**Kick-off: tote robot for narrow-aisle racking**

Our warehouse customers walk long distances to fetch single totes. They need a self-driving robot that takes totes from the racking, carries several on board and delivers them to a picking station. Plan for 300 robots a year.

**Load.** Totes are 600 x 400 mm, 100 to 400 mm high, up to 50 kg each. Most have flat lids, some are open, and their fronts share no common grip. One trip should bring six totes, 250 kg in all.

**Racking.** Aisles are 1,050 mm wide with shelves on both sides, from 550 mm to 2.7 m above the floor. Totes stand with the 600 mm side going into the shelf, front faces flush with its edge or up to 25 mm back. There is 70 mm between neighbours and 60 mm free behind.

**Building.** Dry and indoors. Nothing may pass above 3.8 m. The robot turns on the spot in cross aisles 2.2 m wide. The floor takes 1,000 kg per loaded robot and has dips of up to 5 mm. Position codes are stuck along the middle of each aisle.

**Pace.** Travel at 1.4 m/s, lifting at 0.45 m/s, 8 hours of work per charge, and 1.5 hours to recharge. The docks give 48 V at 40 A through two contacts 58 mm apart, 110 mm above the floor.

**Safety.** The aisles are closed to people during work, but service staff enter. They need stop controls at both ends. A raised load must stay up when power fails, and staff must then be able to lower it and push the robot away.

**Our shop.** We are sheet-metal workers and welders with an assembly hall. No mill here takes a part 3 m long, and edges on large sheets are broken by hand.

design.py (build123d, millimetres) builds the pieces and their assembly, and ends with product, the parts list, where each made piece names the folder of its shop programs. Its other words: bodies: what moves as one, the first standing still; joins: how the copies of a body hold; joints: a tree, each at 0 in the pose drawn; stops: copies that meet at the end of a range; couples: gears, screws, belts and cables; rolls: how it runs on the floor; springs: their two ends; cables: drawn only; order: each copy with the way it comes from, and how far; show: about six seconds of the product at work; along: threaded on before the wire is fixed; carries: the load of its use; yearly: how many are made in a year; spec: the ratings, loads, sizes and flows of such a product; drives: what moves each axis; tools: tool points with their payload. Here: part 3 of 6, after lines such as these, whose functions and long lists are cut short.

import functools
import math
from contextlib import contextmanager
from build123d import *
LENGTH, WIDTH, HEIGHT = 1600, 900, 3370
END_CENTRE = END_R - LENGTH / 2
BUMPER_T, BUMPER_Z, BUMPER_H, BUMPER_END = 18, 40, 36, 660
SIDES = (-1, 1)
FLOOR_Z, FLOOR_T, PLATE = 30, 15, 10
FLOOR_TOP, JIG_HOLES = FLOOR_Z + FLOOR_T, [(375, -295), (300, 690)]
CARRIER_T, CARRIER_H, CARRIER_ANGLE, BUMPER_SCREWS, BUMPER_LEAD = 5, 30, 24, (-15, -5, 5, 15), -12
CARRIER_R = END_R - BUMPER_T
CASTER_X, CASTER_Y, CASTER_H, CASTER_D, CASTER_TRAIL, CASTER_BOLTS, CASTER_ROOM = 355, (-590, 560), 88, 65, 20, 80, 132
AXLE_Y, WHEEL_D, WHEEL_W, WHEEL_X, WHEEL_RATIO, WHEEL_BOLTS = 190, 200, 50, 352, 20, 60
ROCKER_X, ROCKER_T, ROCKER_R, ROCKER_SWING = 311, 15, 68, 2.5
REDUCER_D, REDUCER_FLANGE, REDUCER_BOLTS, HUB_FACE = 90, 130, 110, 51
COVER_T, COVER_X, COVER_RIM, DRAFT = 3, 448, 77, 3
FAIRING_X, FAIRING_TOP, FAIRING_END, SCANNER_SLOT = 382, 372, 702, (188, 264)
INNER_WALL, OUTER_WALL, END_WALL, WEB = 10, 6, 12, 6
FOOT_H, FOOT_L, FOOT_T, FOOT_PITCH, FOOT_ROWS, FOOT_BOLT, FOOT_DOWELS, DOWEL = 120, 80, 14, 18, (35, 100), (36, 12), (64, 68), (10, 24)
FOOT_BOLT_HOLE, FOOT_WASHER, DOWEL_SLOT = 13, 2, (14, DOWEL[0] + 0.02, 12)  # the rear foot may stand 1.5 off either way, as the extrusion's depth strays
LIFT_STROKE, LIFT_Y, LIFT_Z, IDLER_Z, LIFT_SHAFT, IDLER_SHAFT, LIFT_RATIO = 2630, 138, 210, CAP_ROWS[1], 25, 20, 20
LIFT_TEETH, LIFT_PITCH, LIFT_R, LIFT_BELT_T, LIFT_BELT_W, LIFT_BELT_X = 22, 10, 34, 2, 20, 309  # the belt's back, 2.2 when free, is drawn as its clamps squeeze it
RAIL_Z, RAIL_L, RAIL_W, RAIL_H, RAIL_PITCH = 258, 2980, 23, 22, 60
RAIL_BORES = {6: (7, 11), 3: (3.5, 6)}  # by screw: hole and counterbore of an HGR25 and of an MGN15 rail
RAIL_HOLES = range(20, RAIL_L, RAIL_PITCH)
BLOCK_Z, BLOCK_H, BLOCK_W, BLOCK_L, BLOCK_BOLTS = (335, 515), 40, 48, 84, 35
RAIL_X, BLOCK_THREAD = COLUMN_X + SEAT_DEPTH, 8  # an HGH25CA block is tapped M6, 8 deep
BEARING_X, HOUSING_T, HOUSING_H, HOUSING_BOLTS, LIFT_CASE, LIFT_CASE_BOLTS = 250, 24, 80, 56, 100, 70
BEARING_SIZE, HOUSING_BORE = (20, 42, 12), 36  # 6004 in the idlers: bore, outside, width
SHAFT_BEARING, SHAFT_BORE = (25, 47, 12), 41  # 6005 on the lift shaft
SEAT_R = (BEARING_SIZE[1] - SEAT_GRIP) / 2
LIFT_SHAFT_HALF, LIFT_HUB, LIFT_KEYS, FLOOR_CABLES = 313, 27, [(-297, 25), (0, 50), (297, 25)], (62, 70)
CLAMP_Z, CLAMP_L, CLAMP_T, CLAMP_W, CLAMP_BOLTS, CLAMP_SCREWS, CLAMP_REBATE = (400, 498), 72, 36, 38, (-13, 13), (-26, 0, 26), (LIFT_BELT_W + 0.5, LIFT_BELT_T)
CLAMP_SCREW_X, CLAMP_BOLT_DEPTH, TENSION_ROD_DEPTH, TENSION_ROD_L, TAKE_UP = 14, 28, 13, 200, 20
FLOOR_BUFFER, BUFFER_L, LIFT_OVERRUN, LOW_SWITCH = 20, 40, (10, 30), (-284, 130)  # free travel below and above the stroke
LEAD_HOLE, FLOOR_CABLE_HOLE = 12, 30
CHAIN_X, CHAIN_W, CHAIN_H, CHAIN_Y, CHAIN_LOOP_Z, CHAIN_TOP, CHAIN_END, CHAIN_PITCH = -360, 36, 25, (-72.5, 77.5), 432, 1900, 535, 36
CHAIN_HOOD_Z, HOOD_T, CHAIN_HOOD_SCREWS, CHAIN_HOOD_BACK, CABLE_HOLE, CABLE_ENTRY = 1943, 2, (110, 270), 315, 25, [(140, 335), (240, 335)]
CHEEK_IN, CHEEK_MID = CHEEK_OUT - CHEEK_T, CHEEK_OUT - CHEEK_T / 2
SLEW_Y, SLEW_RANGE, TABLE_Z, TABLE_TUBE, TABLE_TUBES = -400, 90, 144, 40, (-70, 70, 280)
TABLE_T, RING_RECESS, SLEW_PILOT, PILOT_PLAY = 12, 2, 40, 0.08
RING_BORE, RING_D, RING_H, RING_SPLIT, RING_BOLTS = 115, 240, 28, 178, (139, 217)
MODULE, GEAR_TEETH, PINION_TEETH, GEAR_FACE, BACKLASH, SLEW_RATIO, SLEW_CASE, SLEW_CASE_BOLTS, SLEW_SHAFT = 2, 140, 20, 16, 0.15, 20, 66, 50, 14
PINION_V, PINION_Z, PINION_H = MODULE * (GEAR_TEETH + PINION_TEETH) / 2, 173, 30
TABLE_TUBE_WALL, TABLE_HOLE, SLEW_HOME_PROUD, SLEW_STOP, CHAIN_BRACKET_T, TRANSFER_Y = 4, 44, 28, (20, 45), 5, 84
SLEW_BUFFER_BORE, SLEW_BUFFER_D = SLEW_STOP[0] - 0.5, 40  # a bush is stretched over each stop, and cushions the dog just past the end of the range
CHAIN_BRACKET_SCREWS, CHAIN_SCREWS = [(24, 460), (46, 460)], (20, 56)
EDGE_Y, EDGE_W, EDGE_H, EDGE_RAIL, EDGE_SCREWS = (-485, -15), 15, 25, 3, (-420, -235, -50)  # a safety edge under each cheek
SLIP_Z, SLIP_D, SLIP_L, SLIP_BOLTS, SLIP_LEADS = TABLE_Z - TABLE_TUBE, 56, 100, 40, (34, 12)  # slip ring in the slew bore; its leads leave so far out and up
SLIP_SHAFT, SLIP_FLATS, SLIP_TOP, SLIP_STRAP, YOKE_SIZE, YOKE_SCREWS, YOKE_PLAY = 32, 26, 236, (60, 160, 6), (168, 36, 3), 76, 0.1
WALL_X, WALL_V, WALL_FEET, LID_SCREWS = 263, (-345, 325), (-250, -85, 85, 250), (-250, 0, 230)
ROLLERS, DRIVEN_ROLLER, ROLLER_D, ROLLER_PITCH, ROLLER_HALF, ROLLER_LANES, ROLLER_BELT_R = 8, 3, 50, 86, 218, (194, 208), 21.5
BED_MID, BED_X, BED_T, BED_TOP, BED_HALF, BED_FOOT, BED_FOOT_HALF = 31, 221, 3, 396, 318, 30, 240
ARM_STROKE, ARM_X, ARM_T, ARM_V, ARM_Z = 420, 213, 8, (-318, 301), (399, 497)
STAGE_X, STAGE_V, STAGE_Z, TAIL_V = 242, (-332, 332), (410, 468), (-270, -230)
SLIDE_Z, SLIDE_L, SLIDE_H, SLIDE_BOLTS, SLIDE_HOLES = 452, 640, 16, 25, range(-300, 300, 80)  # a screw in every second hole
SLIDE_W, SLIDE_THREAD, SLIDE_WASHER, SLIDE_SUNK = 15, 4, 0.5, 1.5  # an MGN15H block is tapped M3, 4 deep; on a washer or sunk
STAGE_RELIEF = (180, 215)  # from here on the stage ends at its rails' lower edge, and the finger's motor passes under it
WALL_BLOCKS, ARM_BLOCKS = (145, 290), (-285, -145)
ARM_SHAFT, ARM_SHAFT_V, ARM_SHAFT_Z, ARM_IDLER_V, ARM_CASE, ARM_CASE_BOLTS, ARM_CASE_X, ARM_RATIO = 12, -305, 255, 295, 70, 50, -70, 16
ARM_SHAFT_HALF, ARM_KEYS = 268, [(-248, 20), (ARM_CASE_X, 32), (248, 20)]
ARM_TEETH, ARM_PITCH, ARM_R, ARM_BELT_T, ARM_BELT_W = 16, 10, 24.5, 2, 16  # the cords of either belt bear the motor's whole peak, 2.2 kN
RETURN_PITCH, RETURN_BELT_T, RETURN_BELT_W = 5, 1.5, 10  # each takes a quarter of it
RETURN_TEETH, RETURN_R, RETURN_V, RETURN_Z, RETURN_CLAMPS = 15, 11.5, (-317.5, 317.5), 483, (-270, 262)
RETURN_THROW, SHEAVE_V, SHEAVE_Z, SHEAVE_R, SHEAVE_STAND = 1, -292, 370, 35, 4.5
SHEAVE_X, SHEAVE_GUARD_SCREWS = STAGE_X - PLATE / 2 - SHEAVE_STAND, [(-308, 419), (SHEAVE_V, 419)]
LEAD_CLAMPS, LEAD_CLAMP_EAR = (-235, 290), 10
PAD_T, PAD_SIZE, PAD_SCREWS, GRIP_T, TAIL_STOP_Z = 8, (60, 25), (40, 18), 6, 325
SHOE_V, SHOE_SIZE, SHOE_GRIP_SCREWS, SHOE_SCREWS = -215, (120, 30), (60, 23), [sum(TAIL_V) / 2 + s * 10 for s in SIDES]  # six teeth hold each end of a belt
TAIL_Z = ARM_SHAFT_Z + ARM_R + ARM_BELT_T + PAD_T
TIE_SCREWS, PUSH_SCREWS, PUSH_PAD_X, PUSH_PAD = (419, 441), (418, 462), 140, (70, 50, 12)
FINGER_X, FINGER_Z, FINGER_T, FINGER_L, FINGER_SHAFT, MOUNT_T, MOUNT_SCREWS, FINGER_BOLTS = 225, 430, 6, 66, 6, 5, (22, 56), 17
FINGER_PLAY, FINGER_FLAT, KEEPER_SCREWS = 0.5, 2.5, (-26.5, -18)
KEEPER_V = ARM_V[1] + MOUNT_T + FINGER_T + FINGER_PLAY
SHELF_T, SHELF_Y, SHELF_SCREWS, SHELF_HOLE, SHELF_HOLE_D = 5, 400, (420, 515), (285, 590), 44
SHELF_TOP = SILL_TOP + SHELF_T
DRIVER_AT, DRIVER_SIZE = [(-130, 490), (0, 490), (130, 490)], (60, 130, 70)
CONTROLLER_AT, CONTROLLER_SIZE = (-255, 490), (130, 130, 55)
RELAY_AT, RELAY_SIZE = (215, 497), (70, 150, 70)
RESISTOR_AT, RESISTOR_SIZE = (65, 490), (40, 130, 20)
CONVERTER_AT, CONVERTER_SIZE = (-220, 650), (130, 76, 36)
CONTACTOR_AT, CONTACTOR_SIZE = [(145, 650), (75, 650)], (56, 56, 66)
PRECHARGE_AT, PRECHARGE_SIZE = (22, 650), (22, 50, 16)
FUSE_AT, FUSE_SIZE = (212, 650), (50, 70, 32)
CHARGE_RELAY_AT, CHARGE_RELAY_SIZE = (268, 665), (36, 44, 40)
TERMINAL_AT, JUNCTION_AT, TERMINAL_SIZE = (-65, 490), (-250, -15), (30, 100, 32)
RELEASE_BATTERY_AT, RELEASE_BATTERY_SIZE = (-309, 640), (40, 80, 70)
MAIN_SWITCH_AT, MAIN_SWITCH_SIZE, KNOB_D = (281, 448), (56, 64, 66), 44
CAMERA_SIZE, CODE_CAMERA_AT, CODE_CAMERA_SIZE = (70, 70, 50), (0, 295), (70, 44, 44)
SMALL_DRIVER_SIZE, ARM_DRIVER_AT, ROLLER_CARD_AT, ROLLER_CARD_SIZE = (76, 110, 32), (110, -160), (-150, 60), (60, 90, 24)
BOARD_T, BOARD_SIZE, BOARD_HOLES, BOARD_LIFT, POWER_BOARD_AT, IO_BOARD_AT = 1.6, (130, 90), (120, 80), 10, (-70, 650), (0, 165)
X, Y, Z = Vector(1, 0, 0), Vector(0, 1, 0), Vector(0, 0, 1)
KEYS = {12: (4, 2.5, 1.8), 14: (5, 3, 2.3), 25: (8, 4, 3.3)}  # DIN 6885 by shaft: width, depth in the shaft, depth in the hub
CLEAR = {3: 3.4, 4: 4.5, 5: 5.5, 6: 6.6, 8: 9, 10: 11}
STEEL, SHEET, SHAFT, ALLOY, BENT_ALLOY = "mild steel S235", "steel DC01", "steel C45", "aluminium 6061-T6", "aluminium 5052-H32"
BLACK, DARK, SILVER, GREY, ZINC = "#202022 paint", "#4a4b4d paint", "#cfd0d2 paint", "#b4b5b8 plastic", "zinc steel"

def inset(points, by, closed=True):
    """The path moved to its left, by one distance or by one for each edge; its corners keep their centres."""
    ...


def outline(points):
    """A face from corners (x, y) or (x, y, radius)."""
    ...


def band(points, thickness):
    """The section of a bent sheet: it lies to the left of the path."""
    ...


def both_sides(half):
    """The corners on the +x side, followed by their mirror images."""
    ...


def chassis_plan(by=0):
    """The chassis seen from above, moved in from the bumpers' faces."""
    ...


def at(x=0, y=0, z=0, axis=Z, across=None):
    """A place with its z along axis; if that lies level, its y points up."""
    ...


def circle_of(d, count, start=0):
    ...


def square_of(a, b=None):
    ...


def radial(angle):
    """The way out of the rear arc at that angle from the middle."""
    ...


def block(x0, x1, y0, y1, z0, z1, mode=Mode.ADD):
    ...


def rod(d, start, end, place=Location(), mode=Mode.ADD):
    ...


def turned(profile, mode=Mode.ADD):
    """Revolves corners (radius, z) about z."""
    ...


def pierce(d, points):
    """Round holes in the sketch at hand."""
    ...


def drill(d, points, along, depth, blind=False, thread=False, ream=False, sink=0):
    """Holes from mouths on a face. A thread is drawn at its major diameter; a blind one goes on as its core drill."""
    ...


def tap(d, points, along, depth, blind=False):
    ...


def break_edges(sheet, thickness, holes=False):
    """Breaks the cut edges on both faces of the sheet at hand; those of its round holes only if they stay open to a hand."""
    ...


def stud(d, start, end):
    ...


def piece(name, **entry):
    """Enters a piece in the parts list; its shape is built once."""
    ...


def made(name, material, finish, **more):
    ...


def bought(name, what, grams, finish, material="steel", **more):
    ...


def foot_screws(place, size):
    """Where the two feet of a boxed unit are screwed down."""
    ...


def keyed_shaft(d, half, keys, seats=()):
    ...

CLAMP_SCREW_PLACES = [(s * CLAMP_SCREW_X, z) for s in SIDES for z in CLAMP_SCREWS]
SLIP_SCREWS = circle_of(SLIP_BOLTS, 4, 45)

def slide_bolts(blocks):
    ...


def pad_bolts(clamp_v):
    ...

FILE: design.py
@made("Middle stage", ALLOY, "black anodised aluminium")
def make_middle_stage():
    (rear, front), (low, high), (tail, tail_front), chin = STAGE_V, STAGE_Z, TAIL_V, SLIDE_Z - SLIDE_W / 2
    with BuildPart() as stage:
        extrude(Plane.YZ * outline([(rear, low), (SHEAVE_V - 16, low - 20, 10), (SHEAVE_V - 16, SHEAVE_Z - 14, 10), (tail, SHEAVE_Z - 14, 8), (tail, TAIL_Z), (tail_front, TAIL_Z), (tail_front, low, 40),
                                    (STAGE_RELIEF[0], low, 20), (STAGE_RELIEF[1], chin, 20), (front, chin, 3), (front, high), (rear, high)]), PLATE / 2, both=True)
        tap(3, [(PLATE / 2, s * v, SLIDE_Z) for s in SIDES for v in SLIDE_HOLES], -X, PLATE)
        tap(5, [(0, v + RETURN_THROW, high) for v in RETURN_V], -Z, 10, blind=True)
        tap(4, [(PLATE / 2, *p) for p in [(SHEAVE_V, SHEAVE_Z), *SHEAVE_GUARD_SCREWS]], -X, PLATE)
        tap(4, [(0, rear, z) for z in TIE_SCREWS], Y, 10, blind=True)
        tap(4, [(0, v, TAIL_Z) for v in SHOE_SCREWS], Z, 10, blind=True)
    return stage.part


@made("Sheave guard", ALLOY, "aluminium")
def make_sheave_guard():
    """About the sheave. It keeps the finger's cable in the groove."""
    bore, holes = SHEAVE_R + 5.5, [(v - SHEAVE_V, z - SHEAVE_Z) for v, z in SHEAVE_GUARD_SCREWS]
    top = holes[0][1] + 8
    with BuildPart() as guard:
        with BuildSketch(Plane.YZ):
            add(outline([(-bore - 8, -bore - 8, bore + 8), (8, -bore - 8, 3), (8, top, 3), (-24, top, 12), (-bore - 8, 20, 40)]))
            Circle(bore, mode=Mode.SUBTRACT)
        extrude(amount=ARM_T / 2, both=True)
        drill(CLEAR[4], [(ARM_T / 2, *p) for p in holes], -X, ARM_T)
    return guard.part


def inner_arm(side):
    """The finger's motor lies in the fork at the tip; the lower prong reaches past the finger and carries its keeper."""
    (rear, tip), (low, high), face, prong, brow = ARM_V, ARM_Z, -side * ARM_T / 2, FINGER_Z - 13.5, FINGER_Z + 12
    with BuildPart() as arm:
        extrude(Plane.YZ * outline([(rear, low), (KEEPER_V, low), (KEEPER_V, prong), (tip - 100, prong, 6), (tip - 100, brow, 6), (tip, brow), (tip, high), (rear, high)]), ARM_T / 2, both=True)
        break_edges(arm, ARM_T)
        drill(CLEAR[3], [(face, *p) for p in slide_bolts(ARM_BLOCKS)], X * side, ARM_T, sink=6.8 + 2 * SLIDE_SUNK)
        drill(CLEAR[3], [(face, *p) for p in pad_bolts(RETURN_CLAMPS[0])], X * side, ARM_T, sink=6.8)
        tap(4, [(-face, LEAD_CLAMPS[0], SHEAVE_Z + SHEAVE_R + LEAD_CLAMP_EAR)], X * -side, ARM_T)
        tap(4, [(0, rear, z) for z in PUSH_SCREWS], Y, 10, blind=True)
        tap(3, [(0, tip, FINGER_Z + z) for z in MOUNT_SCREWS], -Y, 8, blind=True)
        tap(4, [(0, KEEPER_V, FINGER_Z + z) for z in KEEPER_SCREWS], -Y, 12, blind=True)
    return arm.part


@made("Right arm", ALLOY, "#3a3a3c anodised aluminium")
def make_right_arm():
    return inner_arm(1)


@made("Left arm", ALLOY, "#3a3a3c anodised aluminium")
def make_left_arm():
    return inner_arm(-1)


@made("Tie bar", ALLOY, "black anodised aluminium")
def make_tie_bar():
    with BuildPart() as bar:
        Box(2 * STAGE_X + PLATE + 4, ARM_T, 40)
        drill(CLEAR[4], [(s * STAGE_X, ARM_T / 2, z - sum(TIE_SCREWS) / 2) for s in SIDES for z in TIE_SCREWS], -Y, ARM_T)
    return bar.part


@made("Push bar", ALLOY, "black anodised aluminium")
def make_push_bar():
    with BuildPart() as bar:
        Box(2 * (ARM_X + ARM_T + 2), ARM_T, 60)
        drill(CLEAR[4], [(s * (ARM_X + ARM_T / 2), ARM_T / 2, z - sum(PUSH_SCREWS) / 2) for s in SIDES for z in PUSH_SCREWS], -Y, ARM_T)
        drill(CLEAR[4], [(s * PUSH_PAD_X + k * PUSH_PAD[0] / 3.5, ARM_T / 2, 0) for s in SIDES for k in SIDES], -Y, ARM_T)
    return bar.part


@made("Push pad", "acetal (POM)", "black plastic")
def make_push_pad():
    with BuildPart() as pad:
        with BuildSketch():
            RectangleRounded(*PUSH_PAD[:2], 8)
        extrude(amount=PUSH_PAD[2])
        tap(4, [(k * PUSH_PAD[0] / 3.5, 0, 0) for k in SIDES], Z, PUSH_PAD[2])
    return pad.part


@made("Clamp pad", ALLOY, "aluminium")
def make_clamp_pad():
    with BuildPart() as pad:
        block(-PAD_SIZE[0] / 2, PAD_SIZE[0] / 2, -PAD_SIZE[1] / 2, PAD_SIZE[1] / 2, 0, PAD_T)
        drill(CLEAR[3], [(*p, 0) for p in square_of(*PAD_SCREWS)], Z, PAD_T)
    return pad.part


@made("Tail shoe", ALLOY, "aluminium")
def make_tail_shoe():
    with BuildPart() as shoe:
        Box(*SHOE_SIZE, PAD_T, align=(Align.CENTER, Align.CENTER, Align.MIN))
        tap(3, [(*p, PAD_T) for p in square_of(*SHOE_GRIP_SCREWS)], -Z, PAD_T)
        drill(CLEAR[4], [(v - SHOE_V, 0, PAD_T) for v in SHOE_SCREWS], -Z, PAD_T, sink=9)
    return shoe.part


# The finger floats on its shaft's flat. The tote's pull goes through the keeper and the mount into the arm, and none of it into the gearhead.
# All three are drawn about the finger's axis, with +x outward.
STAINLESS, FINGER_FLUSH = "stainless steel 304", ARM_X - FINGER_X
FINGER_ARM = FINGER_FLUSH + ARM_T / 2
FINGER_BACK = FINGER_FLUSH + 10  # mount and open finger come home beside the rail, with room for an arm that is bowed or spread by the tote


@made("Finger mount", STAINLESS, "stainless steel")
def make_finger_mount():
    holes = [(0, s * FINGER_BOLTS / 2) for s in SIDES] + [(FINGER_ARM, z) for z in MOUNT_SCREWS]
    with BuildPart() as mount:
        with BuildSketch():
            add(outline([(FINGER_FLUSH, -13, 3), (11, -13, 3), (11, 12.5, 3), (FINGER_BACK, 12.5, 3), (FINGER_BACK, FINGER_L, 3), (FINGER_FLUSH, FINGER_L, 3)]))
            pierce(8.2, [(0, 0)])
        extrude(amount=MOUNT_T / 2, both=True)
        for s in SIDES:  # countersunk on both faces, to serve either arm
            drill(CLEAR[3], [(*p, s * MOUNT_T / 2) for p in holes], Z * -s, MOUNT_T, sink=6.8)
    return mount.part


@made("Finger", STAINLESS, "stainless steel")
def make_finger():
    with BuildPart() as finger:
        with BuildSketch() as bore:
            Circle(FINGER_SHAFT / 2 + 0.1)
            with Locations((0, -FINGER_FLAT - 0.1)):
                Rectangle(2 * FINGER_SHAFT, FINGER_SHAFT, align=(Align.CENTER, Align.MAX), mode=Mode.SUBTRACT)
        extrude(outline([(FINGER_FLUSH, -9, 6), (9, -9, 6), (9, 9, 5), (FINGER_BACK, 12, 3), (FINGER_BACK, FINGER_L, 4), (FINGER_FLUSH, FINGER_L, 4)]), FINGER_T / 2, both=True)
        extrude(bore.sketch, FINGER_T, both=True, mode=Mode.SUBTRACT)
    return finger.part


@made("Finger keeper", STAINLESS, "stainless steel")
def make_finger_keeper():
    low = ARM_Z[0] - FINGER_Z
    with BuildPart() as keeper:
        extrude(outline([(FINGER_FLUSH, low, 2), (6, low, 4), (6, 6, 4), (FINGER_FLUSH, 6, 2)]), FINGER_T / 2, both=True)
        drill(CLEAR[4], [(FINGER_ARM, z, FINGER_T / 2) for z in KEEPER_SCREWS], -Z, FINGER_T)
    return keeper.part


@made("Arm shaft", SHAFT, "steel")
def make_arm_shaft():
    return keyed_shaft(ARM_SHAFT, ARM_SHAFT_HALF, ARM_KEYS)


def bare_board():
    with BuildPart() as board:
        with BuildSketch():
            RectangleRounded(*BOARD_SIZE, 3)
            pierce(3.2, square_of(*BOARD_HOLES))
        extrude(amount=BOARD_T)
    return board.part


@made("Power board", "FR4", "green")
def make_power_board():
    return bare_board()


@made("Picker board", "FR4", "green")
def make_picker_board():
    return bare_board()


# ---------------------------------------------------------------- standard parts

HEADS = {"Screw": ("ISO4762", {3: (5.5, 3, 2.5), 4: (7, 4, 3), 5: (8.5, 5, 4), 6: (10, 6, 5), 8: (13, 8, 6), 10: (16, 10, 8)}),  # head across, head high, key
         "Button screw": ("ISO7380", {3: (5.7, 1.65, 2), 4: (7.6, 2.2, 2.5), 5: (9.5, 2.75, 3), 6: (10.5, 3.3, 4), 8: (14, 4.4, 5)}),
         "Countersunk screw": ("ISO10642", {3: (6.72, 0, 2), 4: (8.96, 0, 2.5)}), "Set screw": ("ISO4026", {4: (4, 0, 2), 5: (5, 0, 2.5), 6: (6, 0, 3)})}


@functools.cache
def screw(kind, d, length):
    standard, sizes = HEADS[kind]
    across, high, key = sizes[d]
    r, big = d / 2, across / 2
    head = {"Screw": [(r, 0), (big, 0), (big, 0.9 * high), (0.9 * big, high)], "Button screw": [(r, 0), (big, 0), (big, 0.15 * high), (0.8 * big, 0.65 * high), (0.42 * big, high)],
            "Countersunk screw": [(r, r - big), (big, 0)], "Set screw": [(r, 0)]}[kind]

    @piece(f"{kind} M{d}x{length}", bought=f"{standard} M{d}x{length}", finish="blackened steel")
    def make_screw():
        with BuildPart() as part:
            turned([(0, -length), (r - 0.4, -length), (r, 0.4 - length), *head, (0, high)])
            with BuildSketch(Plane.XY.offset(high)):
                RegularPolygon(key / 2, 6, major_radius=False)
            extrude(amount=-0.4 * d, mode=Mode.SUBTRACT)
        return part.part
    return make_screw


def hexagon(flats, start, end):
    with BuildSketch(Plane.XY.offset(start)) as section:
        RegularPolygon(flats / 2, 6, major_radius=False)
    extrude(section.sketch, end - start)


def nut(name, what, d, flats, high, grams):
    @bought(name, what, grams, ZINC)
    def make_nut():
        with BuildPart() as part:
            hexagon(flats, 0, high)
            tap(d, [(0, 0, high)], -Z, high)
        return part.part
    return make_nut


def washer(name, what, bore, across, thick):
    @bought(name, what, round(0.006 * (across ** 2 - bore ** 2) * thick, 1), ZINC)
    def make_washer():
        with BuildPart() as part:
            turned([(bore / 2, 0), (across / 2, 0), (across / 2, thick), (bore / 2, thick)])
        return part.part
    return make_washer


def spacer(d, flats, length, stem):
    @bought(f"Spacer M{d}x{length}", f"hex spacer M{d} x {length}, male and female", round(0.006 * flats ** 2 * length, 1), ZINC)
    def make_spacer():
        with BuildPart() as part:
            hexagon(flats, 0, length)
            stud(d, 0, -stem)
            tap(d, [(0, 0, length)], -Z, min(length - 3, 12), blind=True)
        return part.part
    return make_spacer


def buffer(name, across, length, d, stem):
    @bought(name, f"rubber buffer {across} x {length} with M{d} stud", round(0.0012 * across ** 2 * length), "black rubber", "rubber NR")
    def make_buffer():
        with BuildPart() as part:
            turned([(0, 0), (across / 2, 0), (across / 2, length, 3), (0, length)])
            stud(d, 0, -stem)
        return part.part
    return make_buffer

def grommet(name, hole, wall):
    @bought(name, f"rubber grommet for a {hole} hole in a {wall} wall", round(0.014 * hole * (wall + 6), 1), "black rubber", "rubber EPDM")
    def make_grommet():
        r, lip = hole / 2, hole / 2 + min(1.2, hole / 30)
        with BuildPart() as part:
            turned([(r - 3, 2), (r - 3, -wall - 2), (lip, -wall - 2), (lip, -wall), (r, -wall), (r, 0), (r + 3, 0), (r + 3, 2)])
        return part.part
    return make_grommet


@functools.cache
def key(shaft, length):
    width, high = KEYS[shaft][0], int(sum(KEYS[shaft][1:]))  # the two depths leave 0.3 over the key

    @bought(f"Key {width}x{length}", f"parallel key DIN 6885 A {width} x {high} x {length}", round(0.0075 * width * high * length, 1), "steel")
    def make_key():
        with BuildPart() as part:
            with BuildSketch(at(0, shaft / 2 - KEYS[shaft][1], 0, Y, Z)):
                SlotOverall(length, width)
            extrude(amount=high)
        return part.part
    return make_key


@piece("Dowel", bought=f"ISO2338 {DOWEL[0]}x{DOWEL[1]}", finish="steel")
def make_dowel():
    with BuildPart() as pin:
        rod(DOWEL[0], 0, DOWEL[1])
        chamfer(pin.edges().filter_by(GeomType.CIRCLE), 1)
    return pin.part


@piece("Foot washer", bought="ISO7089 M10", finish=ZINC)
def make_foot_washer():
    with BuildPart() as ring:
        turned([(5.25, 0), (10, 0), (10, FOOT_WASHER), (5.25, FOOT_WASHER)])
    return ring.part


@piece("Block washer", bought="ISO7089 M3", finish=ZINC)
def make_block_washer():
    with BuildPart() as ring:
        turned([(1.6, 0), (3.5, 0), (3.5, SLIDE_WASHER), (1.6, SLIDE_WASHER)])
    return ring.part


@bought("Slew buffer", f"polyurethane bush {SLEW_BUFFER_BORE} x {SLEW_BUFFER_D} x {SLEW_STOP[1]}, 80 Shore A", 52, "black rubber", "polyurethane rubber")
def make_slew_buffer():
    with BuildPart() as bush:
        turned([(SLEW_BUFFER_BORE / 2, 0), (SLEW_BUFFER_D / 2, 0), (SLEW_BUFFER_D / 2, SLEW_STOP[1]), (SLEW_BUFFER_BORE / 2, SLEW_STOP[1])])
    return bush.part


@piece("Tension rod", bought=f"ROD M8x{TENSION_ROD_L}", finish=ZINC)
def make_tension_rod():
    with BuildPart() as bar:
        rod(8, -TENSION_ROD_L, 0)
    return bar.part


def bearing(name, entry, bore, split, across, width, flange=0):
    """Inner and outer ring, standing on z = 0."""
    @piece(f"{name} inner ring", **entry)
    def make_inner_ring():
        with BuildPart() as part:
            turned([(bore / 2, 0), (split / 2, 0), (split / 2, width), (bore / 2, width)])
        return part.part

    @piece(f"{name} outer ring", **entry)
    def make_outer_ring():
        with BuildPart() as part:
            turned([(split / 2, 0), (across / 2, 0), (across / 2, width), (split / 2, width)])
            if flange:
                turned([(across / 2, 0), (flange / 2, 0), (flange / 2, 1.5), (across / 2, 1.5)])
        return part.part
    return make_inner_ring, make_outer_ring


make_nut_m8 = nut("Nut M8", "flange lock nut M8", 8, 15, 8, 7)
make_sensor_nut = nut("Sensor nut", "lock nut M12 x 1", 12, 17, 4, 4)
make_button_nut = nut("Button nut", "button lock ring M22 x 1", 22, 26, 5, 5)
make_pin_washer = washer("Pin washer", "large washer ISO 7093 for M8", 8.4, 24, 2)
make_pinion_washer = washer("Pinion washer", "shaft end washer 20 x 5.5", 5.5, 20, 1.5)
make_support_washer = washer("Support washer", "support washer DIN 988 20 x 26 x 2", 20.1, 26, 2)
make_board_spacer, make_nose_spacer = spacer(3, 5.5, BOARD_LIFT, 4), spacer(4, 7, 50, 8)
make_shroud_spacer, make_fairing_spacer = spacer(4, 7, 55, 8), spacer(5, 8, 65, 6)
make_floor_buffer, make_top_buffer = buffer("Floor buffer", 50, BUFFER_L, 8, 13), buffer("Top buffer", 30, BUFFER_L, 8, 13)
make_column_grommet, make_shelf_grommet = grommet("Column grommet", CABLE_HOLE, OUTER_WALL), grommet("Shelf grommet", SHELF_HOLE_D, SHELF_T)
make_chain_grommet, make_table_grommet = grommet("Chain grommet", CABLE_HOLE, END_WALL), grommet("Table grommet", TABLE_HOLE, TABLE_T)
make_lead_grommet, make_top_grommet = grommet("Lead grommet", LEAD_HOLE, OUTER_WALL), grommet("Top grommet", LEAD_HOLE, INNER_WALL)
make_bulkhead_grommet = grommet("Bulkhead grommet", FLOOR_CABLE_HOLE, PLATE)
BEARING_6004 = bearing("Bearing 6004", dict(bought="BEARING 6004"), BEARING_SIZE[0], 27, *BEARING_SIZE[1:])
BEARING_6005 = bearing("Bearing 6005", dict(bought="ball bearing 6005-2RS 25 x 47 x 12", finish="steel", material="steel", grams=40), SHAFT_BEARING[0], 32, *SHAFT_BEARING[1:])
BEARING_F6901 = bearing("Bearing F6901", dict(bought="flanged ball bearing F6901-2RS 12 x 24 x 6", finish="steel", material="steel", grams=6), 12, 16, 24, 6, 26.5)


# ---------------------------------------------------------------- servo drives

def servo(name, what, frame, length, shaft, reach, grams):
    """Motor with brake and encoder, and its rotor. The flange is z = 0; the rotor reaches down into the gearing."""
    core, brake, cap = 0.55 * length, 0.66 * length, length - 28

    def rotor_shape(gap, mode):
        rod(shaft + gap, -reach, length - 10 + gap, mode=mode)
        for d, start, end in ((0.55 * frame, 16, core), (0.7 * frame, brake, brake + 5), (0.45 * frame, cap + 8, cap + 10)):  # magnets, brake disc, encoder disc
            rod(d + gap, start - gap, end + gap, mode=mode)

    @bought(f"{name} motor", what, round(0.8 * grams), BLACK, "aluminium")
    def make_motor():
        with BuildPart() as motor:
            with BuildSketch():
                RectangleRounded(frame, frame, 6)
            extrude(amount=10)
            with BuildSketch():
                Rectangle(frame, frame)
                Rectangle(1.16 * frame, 1.16 * frame, rotation=45, mode=Mode.INTERSECT)
            extrude(amount=cap)
            rod(0.85 * frame, cap, length)
            block(-11, 11, frame / 2, frame / 2 + 14, cap - 26, cap - 2)  # power and brake plug
            block(-9, 9, 0.4 * frame, frame / 2 + 10, cap + 5, cap + 23)  # encoder plug
            rotor_shape(0.6, Mode.SUBTRACT)
        return motor.part

    @bought(f"{name} rotor", what, round(0.2 * grams), "steel")
    def make_rotor():
        with BuildPart() as rotor:
            rotor_shape(0, Mode.ADD)
        return rotor.part
    return make_motor, make_rotor


WHEEL_DRIVE = "wheel servo gearmotor 48 V 750 W, planetary reducer 20:1, brake, encoder"
LIFT_DRIVE = "servo gearmotor 48 V 1200 W, right-angle planetary reducer 20:1, 25 mm hollow shaft, brake 5 N m, multi-turn encoder"
SLEW_DRIVE = "servo gearmotor 48 V 200 W, right-angle planetary reducer 20:1, brake, absolute encoder"
ARM_DRIVE = "servo gearmotor 48 V 400 W, right-angle planetary reducer 16:1, hollow shaft, brake, encoder"
WHEEL_NECK, NECK = 61, 24
make_wheel_motor, make_wheel_rotor = servo("Wheel", WHEEL_DRIVE, 80, 160, 19, 45, 3600)
make_lift_motor, make_lift_rotor = servo("Lift", LIFT_DRIVE, 80, 180, 19, LIFT_CASE / 2 + NECK - 21, 4500)
make_slew_motor, make_slew_rotor = servo("Slew", SLEW_DRIVE, 60, 120, 14, SLEW_CASE / 2 + NECK - 11, 1400)
make_arm_motor, make_arm_rotor = servo("Arm", ARM_DRIVE, 60, 150, 14, ARM_CASE / 2 + NECK - 13, 1950)


@bought("Wheel reducer", WHEEL_DRIVE, 4200, DARK)
def make_wheel_reducer():
    with BuildPart() as case:
        rod(REDUCER_D, 12 - WHEEL_NECK, 35)
        rod(REDUCER_FLANGE, -10, 0)
        block(-40, 40, -40, 40, -WHEEL_NECK, 14 - WHEEL_NECK)
        rod(70.2, -30.1, 35, mode=Mode.SUBTRACT)
        rod(20, -WHEEL_NECK, 0, mode=Mode.SUBTRACT)
        tap(8, [(*p, 0) for p in circle_of(REDUCER_BOLTS, 6)], -Z, 10)
    return case.part


@bought("Wheel hub", WHEEL_DRIVE, 2300, "steel")
def make_wheel_hub():
    with BuildPart() as hub:
        turned([(10, -30), (35, -30), (35, 35.1), (42, 35.1), (42, HUB_FACE), (20, HUB_FACE), (20, HUB_FACE + 5), (19, HUB_FACE + 6), (0, HUB_FACE + 6), (0, -15), (10, -15)])
        tap(8, [(*p, HUB_FACE) for p in circle_of(WHEEL_BOLTS, 6)], -Z, 15, blind=True)
    return hub.part


@bought("Drive wheel", "drive wheel 200 x 50, polyurethane tyre on a steel centre", 4800, "#38383a rubber", "polyurethane")
def make_drive_wheel():
    web, r = ROCKER_X + HUB_FACE - WHEEL_X, WHEEL_D / 2
    with BuildPart() as wheel:
        turned([(20.05, web), (72, web, 4), (72, 0), (r, 0, 5), (r, WHEEL_W, 5), (72, WHEEL_W), (72, web + 12, 6), (20.05, web + 12)])
        drill(CLEAR[8], [(*p, web) for p in circle_of(WHEEL_BOLTS, 6)], Z, 12)
    return wheel.part


def angle_case(size, frame, sleeve):
    """A right-angle reducer's case: the output lies along z, the motor stands on +x."""
    with BuildSketch() as section:
        RectangleRounded(size, size, 4)
    extrude(section.sketch, size / 2, both=True)
    rod(0.85 * frame, size / 2, size / 2 + NECK, at(axis=X))
    block(size / 2 + NECK - 8, size / 2 + NECK, -frame / 2, frame / 2, -frame / 2, frame / 2)
    rod(frame / 4 + 1, 0, size / 2 + NECK, at(axis=X), Mode.SUBTRACT)
    rod(sleeve + 0.2, -size / 2, size / 2, mode=Mode.SUBTRACT)
    rod(0.6 * size + 0.2, -frame / 8 - 11.1, -frame / 8 - 0.9, mode=Mode.SUBTRACT)


def hollow_output(size, frame, sleeve, shaft):
    width, _, deep = KEYS[shaft]
    with BuildPart() as output:
        rod(sleeve, -size / 2 - 2, size / 2 + 2)
        rod(0.6 * size, -frame / 8 - 11, -frame / 8 - 1)
        rod(shaft + 0.02, -size, size, mode=Mode.SUBTRACT)  # F7: it slides over the shaft's bearing seat
        block(-width / 2, width / 2, 0, shaft / 2 + deep, -size, size, Mode.SUBTRACT)
    return output.part


@bought("Lift reducer", LIFT_DRIVE, 5600, DARK)
def make_lift_reducer():
    with BuildPart() as case:
        angle_case(LIFT_CASE, 80, 40)
        tap(8, [(-LIFT_CASE / 2, y, z) for y, z in square_of(LIFT_CASE_BOLTS)], X, 18, blind=True)
    return case.part


@bought("Lift output", LIFT_DRIVE, 950, "steel")
def make_lift_output():
    return hollow_output(LIFT_CASE, 80, 40, LIFT_SHAFT)


@bought("Arm reducer", ARM_DRIVE, 1500, DARK)
def make_arm_reducer():
    with BuildPart() as case:
        angle_case(ARM_CASE, 60, 24)
        tap(5, [(x, -ARM_CASE / 2, z) for x, z in square_of(ARM_CASE_BOLTS)], Y, 12, blind=True)
    return case.part


@bought("Arm output", ARM_DRIVE, 280, "steel")
def make_arm_output():
    return hollow_output(ARM_CASE, 60, 24, ARM_SHAFT)


@bought("Slew reducer", SLEW_DRIVE, 1400, DARK)
def make_slew_reducer():
    with BuildPart() as case:
        angle_case(SLEW_CASE, 60, 20)
        turned([(10.1, SLEW_CASE / 2), (SLEW_PILOT / 2, SLEW_CASE / 2), (SLEW_PILOT / 2, SLEW_CASE / 2 + 5), (10.1, SLEW_CASE / 2 + 5)])
        tap(5, [(x, y, SLEW_CASE / 2) for x, y in square_of(SLEW_CASE_BOLTS)], -Z, 12, blind=True)
    return case.part


@bought("Slew output", SLEW_DRIVE, 320, "steel")
def make_slew_output():
    shoulder, (width, sunk, _) = PINION_Z - TABLE_Z + SLEW_CASE / 2, KEYS[SLEW_SHAFT]
    with BuildPart() as output:
        rod(20, -SLEW_CASE / 2, shoulder)
        rod(0.6 * SLEW_CASE, -18.5, -8.5)
        rod(SLEW_SHAFT, shoulder, shoulder + PINION_H - 0.5)
        with BuildSketch(at(SLEW_SHAFT / 2 - sunk, 0, shoulder + 14, X, Z)):
            SlotOverall(22, width)
        extrude(amount=width, mode=Mode.SUBTRACT)
        tap(5, [(0, 0, shoulder + PINION_H - 0.5)], -Z, 12, blind=True)
    return output.part


FINGER_DRIVE = "DC servo motor 22 mm, 24 V 10 W, with planetary gearhead 128:1 and encoder"


@bought("Finger motor", FINGER_DRIVE, 125, "steel")
def make_finger_motor():
    with BuildPart() as motor:
        turned([(0, -72), (9, -72), (9, -62), (10.5, -62), (10.5, -30), (11, -30), (11, 0), (4, 0), (4, 2), (3.05, 2), (3.05, -12), (0, -12)])
        tap(3, [(0, s * FINGER_BOLTS / 2, 0) for s in SIDES], -Z, 6, blind=True)
    return motor.part


@bought("Finger shaft", FINGER_DRIVE, 5, "steel")
def make_finger_shaft():
    with BuildPart() as shaft:
        rod(FINGER_SHAFT, -11.9, MOUNT_T + FINGER_T)
        block(-3, 3, -3, -FINGER_FLAT, 3, 20, Mode.SUBTRACT)
    return shaft.part


# ---------------------------------------------------------------- guides, ring, belts, rollers, casters

def rail_section(width, high, gap=0):
    """A profile rail with its two raceways; y rises from its seat."""
    w, waist = width / 2 + gap, 0.4 * width + gap
    return outline(both_sides([(w, -gap), (w, 0.4 * high), (waist, 0.5 * high), (waist, 0.65 * high), (w, 0.78 * high), (w, high + gap)]))


def guide(name, what, rail, holes, d, car, bolts, thread, grams):
    """Rail (width, height, length) and block (width, height, length), along z, seated on y = 0."""
    @bought(f"{name} rail", what, grams[0], "steel")
    def make_rail():
        (bore, counterbore), head = RAIL_BORES[d], HEADS["Screw"][1][d][1]
        with BuildPart() as part:
            extrude(rail_section(*rail[:2]), rail[2] / 2, both=True)
            drill(bore, [(0, 0, z) for z in holes], Y, rail[1])
            with Locations(*[at(0, rail[1], z, Y) for z in holes]):
                Cylinder(counterbore / 2, 3 * head, mode=Mode.SUBTRACT)
        return part.part

    @bought(f"{name} block", what, grams[1], "steel")
    def make_block():
        with BuildPart() as part:
            block(-car[0] / 2, car[0] / 2, 0.25 * rail[1] + 1, car[1], -0.35 * car[2], 0.35 * car[2])
            block(1 - car[0] / 2, car[0] / 2 - 1, 0.25 * rail[1] + 1, car[1] - 1, -car[2] / 2, car[2] / 2)  # end caps and wiper seals
            extrude(rail_section(*rail[:2], 0.03), car[2], both=True, mode=Mode.SUBTRACT)
            tap(d, [(x, car[1], z) for x, z in square_of(bolts)], -Y, thread, blind=True)
        return part.part
    return make_rail, make_block


make_lift_rail, make_lift_block = guide("Lift", "linear guide HGH25CA", (RAIL_W, RAIL_H, RAIL_L), [z - RAIL_L / 2 for z in RAIL_HOLES], 6, (BLOCK_W, BLOCK_H, BLOCK_L), BLOCK_BOLTS, BLOCK_THREAD, (9550, 510))
make_arm_rail, make_arm_block = guide("Arm", "miniature linear guide MGN15H", (SLIDE_W, 10, SLIDE_L), range(20 - SLIDE_L // 2, SLIDE_L // 2, 40), 3, (32, SLIDE_H, 58), SLIDE_BOLTS, SLIDE_THREAD, (680, 92))
RING = "crossed roller slewing bearing 115 x 240 x 28, sealed"


@bought("Slew outer ring", RING, 4100, "steel")
def make_slew_outer_ring():
    with BuildPart() as ring:
        turned([(RING_SPLIT / 2, 0), (RING_D / 2, 0), (RING_D / 2, RING_H), (RING_SPLIT / 2, RING_H), (RING_SPLIT / 2, 20), (RING_SPLIT / 2 + 6, 14), (RING_SPLIT / 2, 8)])
        tap(8, [(*p, 0) for p in circle_of(RING_BOLTS[1], 8, 22.5)], Z, RING_H)
    return ring.part


@bought("Slew inner ring", RING, 2700, "steel")
def make_slew_inner_ring():
    r = RING_SPLIT / 2 - 0.05
    with BuildPart() as ring:
        turned([(RING_BORE / 2, 0), (r, 0), (r, 8), (r + 6, 14), (r, 20), (r, RING_H), (RING_BORE / 2, RING_H)])
        tap(8, [(*p, RING_H) for p in circle_of(RING_BOLTS[0], 8, 22.5)], -Z, RING_H)
    return ring.part


def toothed_rim(teeth, r, width, pitch):
    """A timing pulley's rim between its flanges, about z = 0."""
    with BuildSketch() as section:
        Circle(r)
        pierce(0.6 * pitch, circle_of(2 * r - 0.2 * pitch, teeth))
    extrude(section.sketch, width / 2, both=True)
    for s in SIDES:
        rod(2 * r + 0.9 * pitch, s * width / 2, s * (width / 2 + 1))


def drive_pulley(teeth, r, width, pitch, shaft, hub, hub_end, set_screw):
    key_width, _, deep = KEYS[shaft]
    with BuildPart() as pulley:
        toothed_rim(teeth, r, width, pitch)
        rod(hub, 0, hub_end - 1)
        rod(1.3 * shaft, 0, hub_end)
        rod(shaft, -width, hub_end, mode=Mode.SUBTRACT)
        block(-key_width / 2, key_width / 2, 0, shaft / 2 + deep, -width, hub_end, Mode.SUBTRACT)
        tap(set_screw, [(hub / 2, 0, (width / 2 + hub_end) / 2)], -X, (hub - shaft) / 2 + 0.5)
    return pulley.part


@bought("Lift pulley", "timing pulley 22 AT10 x 20, bore 25 with keyway", 700, "blackened steel")
def make_lift_pulley():
    return drive_pulley(LIFT_TEETH, LIFT_R, LIFT_BELT_W + 2, LIFT_PITCH, LIFT_SHAFT, 48, LIFT_HUB, 6)


@bought("Lift idler", "toothed idler pulley 22 AT10 x 20 with seats for two 6004 bearings", 130, "aluminium", "aluminium")
def make_lift_idler():
    half = BEARING_SIZE[2] + 1
    with BuildPart() as wheel:
        toothed_rim(LIFT_TEETH, LIFT_R, LIFT_BELT_W + 2, LIFT_PITCH)
        rod(BEARING_SIZE[1] + 12, -half, half)
        rod(HOUSING_BORE, -half, half, mode=Mode.SUBTRACT)
        for s in SIDES:
            turned([(0, s), (SEAT_R, s), (SEAT_R, s * (half - 0.5)), (SEAT_R + 0.5, s * half), (0, s * half)], Mode.SUBTRACT)
    return wheel.part


ARM_HUB = WALL_X - 1.5 - STAGE_X


@bought("Arm pulley", "timing pulley 16 AT10 x 16, bore 12 with keyway", 100, "aluminium", "aluminium")
def make_arm_pulley():
    return drive_pulley(ARM_TEETH, ARM_R, ARM_BELT_W + 2, ARM_PITCH, ARM_SHAFT, 28, ARM_HUB, 4)


def idler(name, teeth, pitch, width, r, d, stand, grams, throw=0):
    """A toothed idler on its own bearings, and the sleeve that is screwed down at z = -stand. A sleeve with a throw is turned to tension the belt."""
    what = f"toothed idler pulley {teeth} AT{pitch} x {width} with ball bearings on {'an eccentric' if throw else 'a'} sleeve"
    half, seat, collar = width / 2 + 2, 0.8 * d + throw, d + throw

    @bought(name, what, grams, "aluminium", "aluminium")
    def make_wheel():
        with BuildPart() as wheel:
            toothed_rim(teeth, r, width + 2, pitch)
            rod(2 * seat + 0.1, -half, half, mode=Mode.SUBTRACT)
        return wheel.part

    @bought(f"{name} sleeve", what, round(grams / 3), "steel")
    def make_sleeve():
        with BuildPart() as sleeve:
            turned([(0, -stand), (collar, -stand), (collar, -half - 0.1), (seat, -half - 0.1), (seat, half + 0.1), (collar, half + 0.1), (collar, half + 1), (0, half + 1)])
            drill(CLEAR[d], [(0, throw, half + 1)], -Z, stand + half + 1)
        return sleeve.part
    return make_wheel, make_sleeve


make_arm_idler, make_arm_idler_sleeve = idler("Arm idler", ARM_TEETH, ARM_PITCH, ARM_BELT_W, ARM_R, 8, WALL_X - STAGE_X, 95)
make_return_idler, make_return_idler_sleeve = idler("Return idler", RETURN_TEETH, RETURN_PITCH, RETURN_BELT_W, RETURN_R, 5, RETURN_Z - STAGE_Z[1], 18, RETURN_THROW)
SHEAVE = "acetal cable sheave 79 x 7 on a steel sleeve"


@bought("Cable sheave", SHEAVE, 40, "white plastic", "acetal (POM)")
def make_cable_sheave():
    groove, rim = SHEAVE_R - 2, SHEAVE_R + 4.5
    with BuildPart() as sheave:
        turned([(4.05, -3.5), (rim, -3.5), (rim, -2.3), (groove, -2.3, 2), (groove, 2.3, 2), (rim, 2.3), (rim, 3.5), (4.05, 3.5)])
    return sheave.part


@bought("Cable sheave sleeve", SHEAVE, 3, "steel")
def make_cable_sheave_sleeve():
    with BuildPart() as sleeve:
        turned([(CLEAR[4] / 2, -4.5), (5, -4.5), (5, -3.6), (4, -3.6), (4, 3.6), (5, 3.6), (5, SHEAVE_STAND), (CLEAR[4] / 2, SHEAVE_STAND)])
    return sleeve.part


LEAD_STAND = SHEAVE_X - ARM_X - ARM_T


@bought("Cable clamp", "stand-off clamp for a 4 mm cable, M4", 3, "black plastic", "PA6")
def make_cable_clamp():
    """The cable runs along x; the screw's ear is at +y."""
    with BuildPart() as clamp:
        block(-6, 6, -4.5, 4.5, 0, LEAD_STAND + 3.8)
        block(-6, 6, 0, LEAD_CLAMP_EAR + 5, 0, 3)
        rod(4, -6, 6, at(0, 0, LEAD_STAND, X), Mode.SUBTRACT)
        drill(CLEAR[4], [(0, LEAD_CLAMP_EAR, 3)], -Z, 3)
    return clamp.part


def belt(name, what, span, r, thick, width, grams, material="polyurethane"):
    """A belt from a wheel at the origin to one on +x."""
    @bought(name, what, grams, "black rubber", material)
    def make_belt():
        with BuildPart() as part:
            with BuildSketch(Pos(span / 2, 0)):
                SlotCenterToCenter(span, 2 * (r + thick))
                SlotCenterToCenter(span, 2 * r, mode=Mode.SUBTRACT)
            extrude(amount=width / 2, both=True)
        return part.part
    return make_belt


# The toothed belts are cut to length and threaded in, and their ends meet in their grips; each is drawn as a closed loop
make_lift_belt = belt("Lift belt", "toothed belt AT10 x 20, steel cord", IDLER_Z - LIFT_Z, LIFT_R, LIFT_BELT_T, LIFT_BELT_W, 850)
make_arm_belt = belt("Arm belt", "toothed belt AT10 x 16, steel cord", ARM_IDLER_V - ARM_SHAFT_V, ARM_R, ARM_BELT_T, ARM_BELT_W, 130)
make_return_belt = belt("Return belt", "toothed belt AT5 x 10, steel cord, long", RETURN_V[1] - RETURN_V[0], RETURN_R, RETURN_BELT_T, RETURN_BELT_W, 45)
make_roller_belt = belt("Roller belt", "ribbed belt PJ 3 ribs", ROLLER_PITCH, ROLLER_BELT_R, 2, 7, 6, "rubber CR")


@bought("Lift belt grip", "toothed clamping plate AT10 x 20, 7 teeth, tapped on both sides", 150, ZINC)
def make_lift_belt_grip():
    with BuildPart() as grip:
        block(0.5 - CLAMP_W / 2, CLAMP_W / 2 - 0.5, 0, 9, -CLAMP_L / 2, CLAMP_L / 2)
        with Locations(*[(0, 0, k * LIFT_PITCH) for k in range(-3, 4)]):
            Box(CLAMP_REBATE[0], 0.5 * LIFT_PITCH, 0.56 * LIFT_PITCH, mode=Mode.SUBTRACT)
        tap(5, [(x, 0, z) for x, z in CLAMP_SCREW_PLACES], Y, 9)
    return grip.part


def small_grip(size, holes, pitch, width, tapped):
    with BuildPart() as grip:
        Box(*size, GRIP_T, align=(Align.CENTER, Align.CENTER, Align.MIN))
        with GridLocations(pitch, 0, size[0] // pitch, 1):
            Box(0.56 * pitch, width + 2, 0.5 * pitch, mode=Mode.SUBTRACT)
        drill(3 if tapped else CLEAR[3], [(*p, 0) for p in square_of(*holes)], Z, GRIP_T, thread=tapped)
    return grip.part


@bought("Return belt grip", "toothed clamping plate AT5 x 10, 12 teeth, tapped", 22, "aluminium", "aluminium")
def make_return_belt_grip():
    return small_grip(PAD_SIZE, PAD_SCREWS, RETURN_PITCH, RETURN_BELT_W, True)


@bought("Arm belt grip", "toothed clamping plate AT10 x 16, 12 teeth", 50, "aluminium", "aluminium")
def make_arm_belt_grip():
    return small_grip(SHOE_SIZE, SHOE_GRIP_SCREWS, ARM_PITCH, ARM_BELT_W, False)


def roller(name, what, start, core, grams, half=BED_X, lanes=ROLLER_LANES):
    """Tube with its belt grooves and bearing heads, and the fixed axle; core: the motor on it."""
    r, end = ROLLER_D / 2, half - BED_X + ROLLER_HALF

    @bought(name, what, grams[0], ZINC)
    def make_tube():
        grooves = [p for z in lanes for p in ((r, z - 4.5), (ROLLER_BELT_R, z - 4.5), (ROLLER_BELT_R, z + 4.5), (r, z + 4.5))]
        with BuildPart() as tube:
            turned([(6.05, start), (r, start), *grooves, (r, end), (6.05, end), (6.05, end - 36), (r - 1.5, end - 36), (r - 1.5, start + 16), (6.05, start + 16)])
        return tube.part

    @bought(f"{name} axle", what, grams[1], "steel")
    def make_axle():
        with BuildPart() as axle:
            rod(12, -half, half)
            rod(18, -half, start - 0.1)
            rod(18, end + 0.1, half)
            if core:
                rod(44, start + 20, start + 20 + core)
            for s in SIDES:
                tap(6, [(0, 0, s * half)], Z * -s, 14, blind=True)
        return axle.part
    return make_tube, make_axle


make_roller, make_roller_axle = roller("Roller", "conveyor roller 50 x 442 with ribbed-belt head and sealed bearings", -ROLLER_HALF, 0, (850, 380))
make_motor_roller, make_motor_roller_axle = roller("Motor roller", "motor roller 50 x 442, 24 V 50 W, geared, Hall sensors", 12 - ROLLER_HALF, 240, (900, 1500))
make_transfer_roller, make_transfer_roller_axle = roller("Transfer roller", "conveyor roller 50 x 556 with sealed bearings", 3 - CHEEK_IN, 0, (1050, 480), CHEEK_IN, ())
CASTER = "low twin-wheel swivel caster 65, 300 kg"


@bought("Caster plate", CASTER, 620, ZINC)
def make_caster_plate():
    with BuildPart() as plate:
        with BuildSketch(Plane.XY.offset(CASTER_H)):
            RectangleRounded(100, 100, 8)
        extrude(amount=-5)
        rod(76, CASTER_H - 14, CASTER_H - 5)
        rod(16, CASTER_H - 20, CASTER_H - 14)
        drill(CLEAR[6], [(*p, CASTER_H) for p in square_of(CASTER_BOLTS)], -Z, 5)
    return plate.part


@bought("Caster fork", CASTER, 480, ZINC)
def make_caster_fork():
    with BuildPart() as fork:
        rod(80, CASTER_H - 21, CASTER_H - 14.05)
        extrude(Plane.YZ * outline([(-25, CASTER_H - 20), (CASTER_TRAIL - 10, 17, 10), (CASTER_TRAIL + 16, 17, 10), (CASTER_TRAIL + 16, CASTER_H - 20)]), 5.9, both=True)
        rod(16.1, CASTER_H - 20.1, CASTER_H, mode=Mode.SUBTRACT)
        rod(12.1, -6, 6, at(0, CASTER_TRAIL, CASTER_D / 2, X), Mode.SUBTRACT)
    return fork.part


@bought("Caster wheel", CASTER, 650, "#38383a rubber", "polyurethane")
def make_caster_wheel():
    with BuildPart() as wheel:
        turned([(0, -28), (CASTER_D / 2, -28, 3), (CASTER_D / 2, -6, 3), (6, -6), (6, 6), (CASTER_D / 2, 6, 3), (CASTER_D / 2, 28, 3), (0, 28)])
    return wheel.part


@bought("Bumper", "pressure-sensing safety edge 36 x 18 on an aluminium rail, 24 V", 900, "black rubber", "rubber EPDM")
def make_bumper():
    with BuildPart() as bumper:
        extrude(Pos(0, 0, BUMPER_Z) * outline(chassis_plan()), BUMPER_H)
        chamfer(bumper.edges().filter_by(Plane.XY), 3)
        extrude(Pos(0, 0, BUMPER_Z + BUMPER_H / 2) * (outline(chassis_plan(-1)) - outline(chassis_plan(3))), 2, both=True, mode=Mode.SUBTRACT)
        extrude(outline(chassis_plan(BUMPER_T)), COVER_RIM, mode=Mode.SUBTRACT)
        block(-WIDTH, WIDTH, BUMPER_END, LENGTH, 0, COVER_RIM, Mode.INTERSECT)
        for angle in BUMPER_SCREWS:
            tap(5, [radial(angle) * CARRIER_R - Y * END_CENTRE + Z * (FLOOR_TOP + CARRIER_H / 2)], radial(angle), 9, blind=True)
    return bumper.part


@bought("Safety edge", "pressure-sensing safety edge 15 x 25 x 470 on an aluminium rail, 24 V", 170, "black rubber", "rubber EPDM")
def make_safety_edge():
    """It hangs from z = 0. The rail is screwed on before the rubber is clipped in; they are drawn as one"""
    holes = [(0, y, -EDGE_RAIL) for y in EDGE_SCREWS]
    with BuildPart() as edge:
        extrude(at(y=EDGE_Y[0], axis=Y) * outline(both_sides([(EDGE_W / 2, -EDGE_H, 6), (EDGE_W / 2, 0)])), EDGE_Y[1] - EDGE_Y[0], dir=Y)
        with Locations(*holes):
            Cylinder(4.5, EDGE_H, align=(Align.CENTER, Align.CENTER, Align.MAX), mode=Mode.SUBTRACT)
        drill(CLEAR[4], holes, Z, EDGE_RAIL)
    return edge.part


CHAIN = "energy chain 25 x 36, R75, with end links"


def chain_links(path, windows, top):
    """A run of links along a path of (y, z, radius, way past its end); top: its screwed end."""
    def run(by, past):
        out = CHAIN_H / 2 - by
        line = [(y, z + past * end, r) for y, z, r, end in path]
        return Plane.YZ * band(inset(line, -out, closed=False), 2 * out)

    with BuildPart() as chain:
        extrude(run(0, 0), CHAIN_W / 2, both=True)
        extrude(run(2.5, 1), CHAIN_W / 2 - 3, both=True, mode=Mode.SUBTRACT)
        with Locations(*[(0, top[0] - CHAIN_H / 2, z) for z in windows]):
            Box(CHAIN_W - 10, 8, 20, mode=Mode.SUBTRACT)
        with Locations(*[(s * CHAIN_W / 2, top[0], z - CHAIN_PITCH / 2) for z in windows[:-1] for s in SIDES]):
            Box(2, CHAIN_H + 2, 3, mode=Mode.SUBTRACT)
        drill(CLEAR[5], [(0, top[0] + CHAIN_H / 2, top[1] - z) for z in CHAIN_SCREWS], -Y, 2.5)
    return chain.part


@bought("Cable chain", CHAIN, 850, "black plastic", "PA6")
def make_cable_chain():
    (moving, fixed), r = CHAIN_Y, (CHAIN_Y[1] - CHAIN_Y[0]) / 2
    path = [(moving, CHAIN_LOOP_Z + 2, 0, 1), (moving, CHAIN_LOOP_Z - r, r, 0), (fixed, CHAIN_LOOP_Z - r, r, 0), (fixed, CHAIN_TOP, 0, 1)]
    return chain_links(path, range(CHAIN_TOP - CHAIN_SCREWS[0], CHAIN_LOOP_Z + 10, -CHAIN_PITCH), (fixed, CHAIN_TOP))


@bought("Chain end link", CHAIN, 32, "black plastic", "PA6")
def make_chain_end_link():
    foot = CHAIN_LOOP_Z + 2.5 + LIFT_OVERRUN[0]
    with BuildPart() as link:
        add(chain_links([(CHAIN_Y[0], foot, 0, -1), (CHAIN_Y[0], CHAIN_END, 0, 1)], [CHAIN_END - z for z in CHAIN_SCREWS], (CHAIN_Y[0], CHAIN_END)))
        for s in SIDES:  # inner plates, which reach into the next link
            block(s * (CHAIN_W / 2 - 5.5), s * (CHAIN_W / 2 - 3.5), CHAIN_Y[0] - 7, CHAIN_Y[0] + 7, CHAIN_LOOP_Z - 2, foot + 10)
            block(s * (CHAIN_W / 2 - 5.5), s * (CHAIN_W / 2 - 2), CHAIN_Y[0] - 7, CHAIN_Y[0] + 7, foot, foot + 10)
    return link.part


# ---------------------------------------------------------------- electrics

def boxed(name, what, size, grams, finish, fins=0, plugs=Z):
    """A unit in a box on two feet. Its row of sockets stands on the top (Z) or on one side (X, -X)."""
    wide, long, high = size

    @bought(name, what, grams, finish, "aluminium")
    def make_unit():
        with BuildPart() as unit:
            block(-wide / 2, wide / 2, -long / 2, long / 2, 0, high)
            block(-min(wide / 2, 15), min(wide / 2, 15), -long / 2 - 15, long / 2 + 15, 0, 3)
            if fins:
                with Locations(*[(wide / 2 * (plugs.X or -1) * -1, long * ((k + 1) / (fins + 1) - 0.5), high / 2) for k in range(fins)]):
                    Box(0.3 * min(wide, 50), 0.5 * long / (fins + 1), high, mode=Mode.SUBTRACT)
            if plugs.Z:
                block(-7, 7, 6 - long / 2, long / 2 - 6, high, high + 8)
            else:
                block(plugs.X * wide / 2, plugs.X * (wide / 2 + 8), 6 - long / 2, long / 2 - 6, high / 2 - 7, high / 2 + 7)
            drill(CLEAR[4], [(*p, 3) for p in foot_screws((0, 0), size)], -Z, 3)
        return unit.part
    return make_unit


make_servo_driver = boxed("Servo driver", "servo driver 48 V 30 A, 90 A peak, CAN, safe torque off, brake release input, dynamic brake relay", DRIVER_SIZE, 850, DARK, 9)
make_small_driver = boxed("Small servo driver", "servo driver 48 V 10 A, 30 A peak, CAN, safe torque off", SMALL_DRIVER_SIZE, 350, DARK, 8, X)
make_controller = boxed("Controller", "navigation controller 24 V 40 W with radio and inertial sensor", CONTROLLER_SIZE, 1200, "aluminium", 10)
make_safety_relay = boxed("Safety relay", "configurable safety controller 24 V 8 W, PL e, 32 inputs, 8 outputs, speed monitor for three axes, Ethernet", RELAY_SIZE, 620, "yellow plastic")
make_brake_resistor = boxed("Brake resistor", "braking resistor 5 ohm 200 W", RESISTOR_SIZE, 300, "aluminium")
make_converter = boxed("Converter", "DC/DC converter 48 V to 24 V 400 W", CONVERTER_SIZE, 700, "aluminium", 6)
make_contactor = boxed("Contactor", "DC contactor 48 V 150 A with mirror contact, coil 24 V with suppressor", CONTACTOR_SIZE, 430, "black plastic")
make_precharge_resistor = boxed("Precharge resistor", "resistor 22 ohm 50 W in an aluminium case", PRECHARGE_SIZE, 40, "aluminium")
make_fuse = boxed("Main fuse", "covered fuse block 58 V with fuses of 100 A, 50 A and 15 A", FUSE_SIZE, 190, "black plastic")
make_charge_relay = boxed("Charge relay", "DC relay 60 V 60 A, coil 24 V with diode", CHARGE_RELAY_SIZE, 110, "black plastic")
make_release_battery = boxed("Release battery", "LiFePO4 battery pack 24 V 1.5 Ah with fuse and charging board", RELEASE_BATTERY_SIZE, 450, "black plastic")

make_terminal = boxed("Carriage terminal", "terminal block with a fuse of 20 A 58 V", TERMINAL_SIZE, 90, GREY)
make_junction = boxed("Carriage junction", "covered terminal block 58 V 20 A, 16 ways", TERMINAL_SIZE, 90, GREY, 0, X)
make_roller_card = boxed("Roller driver", "motor roller driver 24 V 5 A", ROLLER_CARD_SIZE, 110, "black plastic", 0, X)


SLIP_RING = "slip ring 56 x 100, 60 V, 2 rings of 20 A, 4 of 5 A and 6 for signals and CAN"


def slip_rotor_shape(gap, mode):
    """The shaft, and the stack of rings in the housing."""
    rod(SLIP_SHAFT + 2 * gap, 24 - gap, SLIP_TOP - SLIP_Z, mode=mode)
    rod(SLIP_SHAFT + 8 + 2 * gap, 32 - gap, SLIP_L - 10 + gap, mode=mode)


@bought("Slip ring housing", SLIP_RING, 340, "aluminium", "aluminium")
def make_slip_ring_housing():
    out, up = SLIP_LEADS
    with BuildPart() as housing:
        rod(SLIP_D, 0, SLIP_L)
        block(-out, 0, -15, 15, up - 8, up + 8)  # socket for the fixed leads
        slip_rotor_shape(0.05, Mode.SUBTRACT)
        tap(4, [(*p, 0) for p in SLIP_SCREWS], Z, 9, blind=True)
    return housing.part


@bought("Slip ring rotor", SLIP_RING, 180, "black plastic", "PA6-GF30")
def make_slip_ring_rotor():
    with BuildPart() as rotor:
        slip_rotor_shape(0, Mode.ADD)
        for s in SIDES:
            block(-SLIP_SHAFT, SLIP_SHAFT, s * SLIP_FLATS / 2, s * SLIP_SHAFT, SLIP_L + 8, SLIP_TOP, Mode.SUBTRACT)
        chamfer(rotor.edges().group_by(Axis.Z)[-1], 1)
    return rotor.part


MAIN_SWITCH = "battery main switch 60 V 150 A, lockable, with extension shaft and knob"
SWITCH_SHAFT = [(r, MAIN_SWITCH_SIZE[2] + z) for r, z in ((0, -8), (8, -8), (8, -4), (6, -4))]  # its collar is captive in the body


@bought("Main switch body", MAIN_SWITCH, 420, "black plastic", "PA6-GF30")
def make_main_switch_body():
    wide, long, high = MAIN_SWITCH_SIZE
    with BuildPart() as body:
        block(-wide / 2, wide / 2, -long / 2, long / 2, 0, high)
        block(-15, 15, -long / 2 - 15, long / 2 + 15, 0, 3)
        block(-9, 9, 3 - long / 2, long / 2 - 3, high, high + 8)
        turned([*SWITCH_SHAFT, (6, high + 8), (0, high + 8)], Mode.SUBTRACT)
        drill(CLEAR[4], [(*p, 3) for p in foot_screws((0, 0), MAIN_SWITCH_SIZE)], -Z, 3)
    return body.part


@bought("Main switch knob", MAIN_SWITCH, 70, "black plastic", "PA6-GF30")
def make_main_switch_knob():
    """A padlock goes through its grip when it stands at off."""
    face = FAIRING_TOP - SHELF_TOP + 1
    with BuildPart() as knob:
        turned([*SWITCH_SHAFT, (6, face - 8), (KNOB_D / 2, face - 8), (KNOB_D / 2, face, 2), (0, face)])
        extrude(Plane.YZ * outline(both_sides([(KNOB_D / 2 - 3, face - 1), (KNOB_D / 2 - 5, face + 12, 4)])), 4, both=True)
        drill(6, [(4, 8, face + 6)], -X, 8)
    return knob.part


@bought("Floor camera", "floor code camera 24 V 5 W with ring light", 350, BLACK, "aluminium")
def make_floor_camera():
    wide, long, high = CAMERA_SIZE
    with BuildPart() as camera:
        block(-wide / 2, wide / 2, -long / 2, long / 2, 0, high)
        block(-15, 15, -long / 2 - 15, long / 2 + 15, 0, 4)
        rod(44, -8, 0)
        rod(20, -8, -5, mode=Mode.SUBTRACT)
        rod(14, high, high + 8)
        drill(CLEAR[4], [(*p, 4) for p in foot_screws((0, 0), CAMERA_SIZE)], -Z, 4)
    return camera.part


@bought("Code camera", "tote code camera 24 V 5 W with ring light", 200, BLACK, "aluminium")
def make_code_camera():
    wide, long, high = CODE_CAMERA_SIZE
    with BuildPart() as camera:
        block(-wide / 2, wide / 2, -long / 2, long / 2, 0, high)
        block(-15, 15, -long / 2 - 15, long / 2 + 15, 0, 3)
        rod(26, 0, 3, at(0, long / 2, high - 16, Y))
        rod(14, 1, 3, at(0, long / 2, high - 16, Y), Mode.SUBTRACT)
        drill(CLEAR[4], [(*p, 3) for p in foot_screws((0, 0), CODE_CAMERA_SIZE)], -Z, 3)
    return camera.part
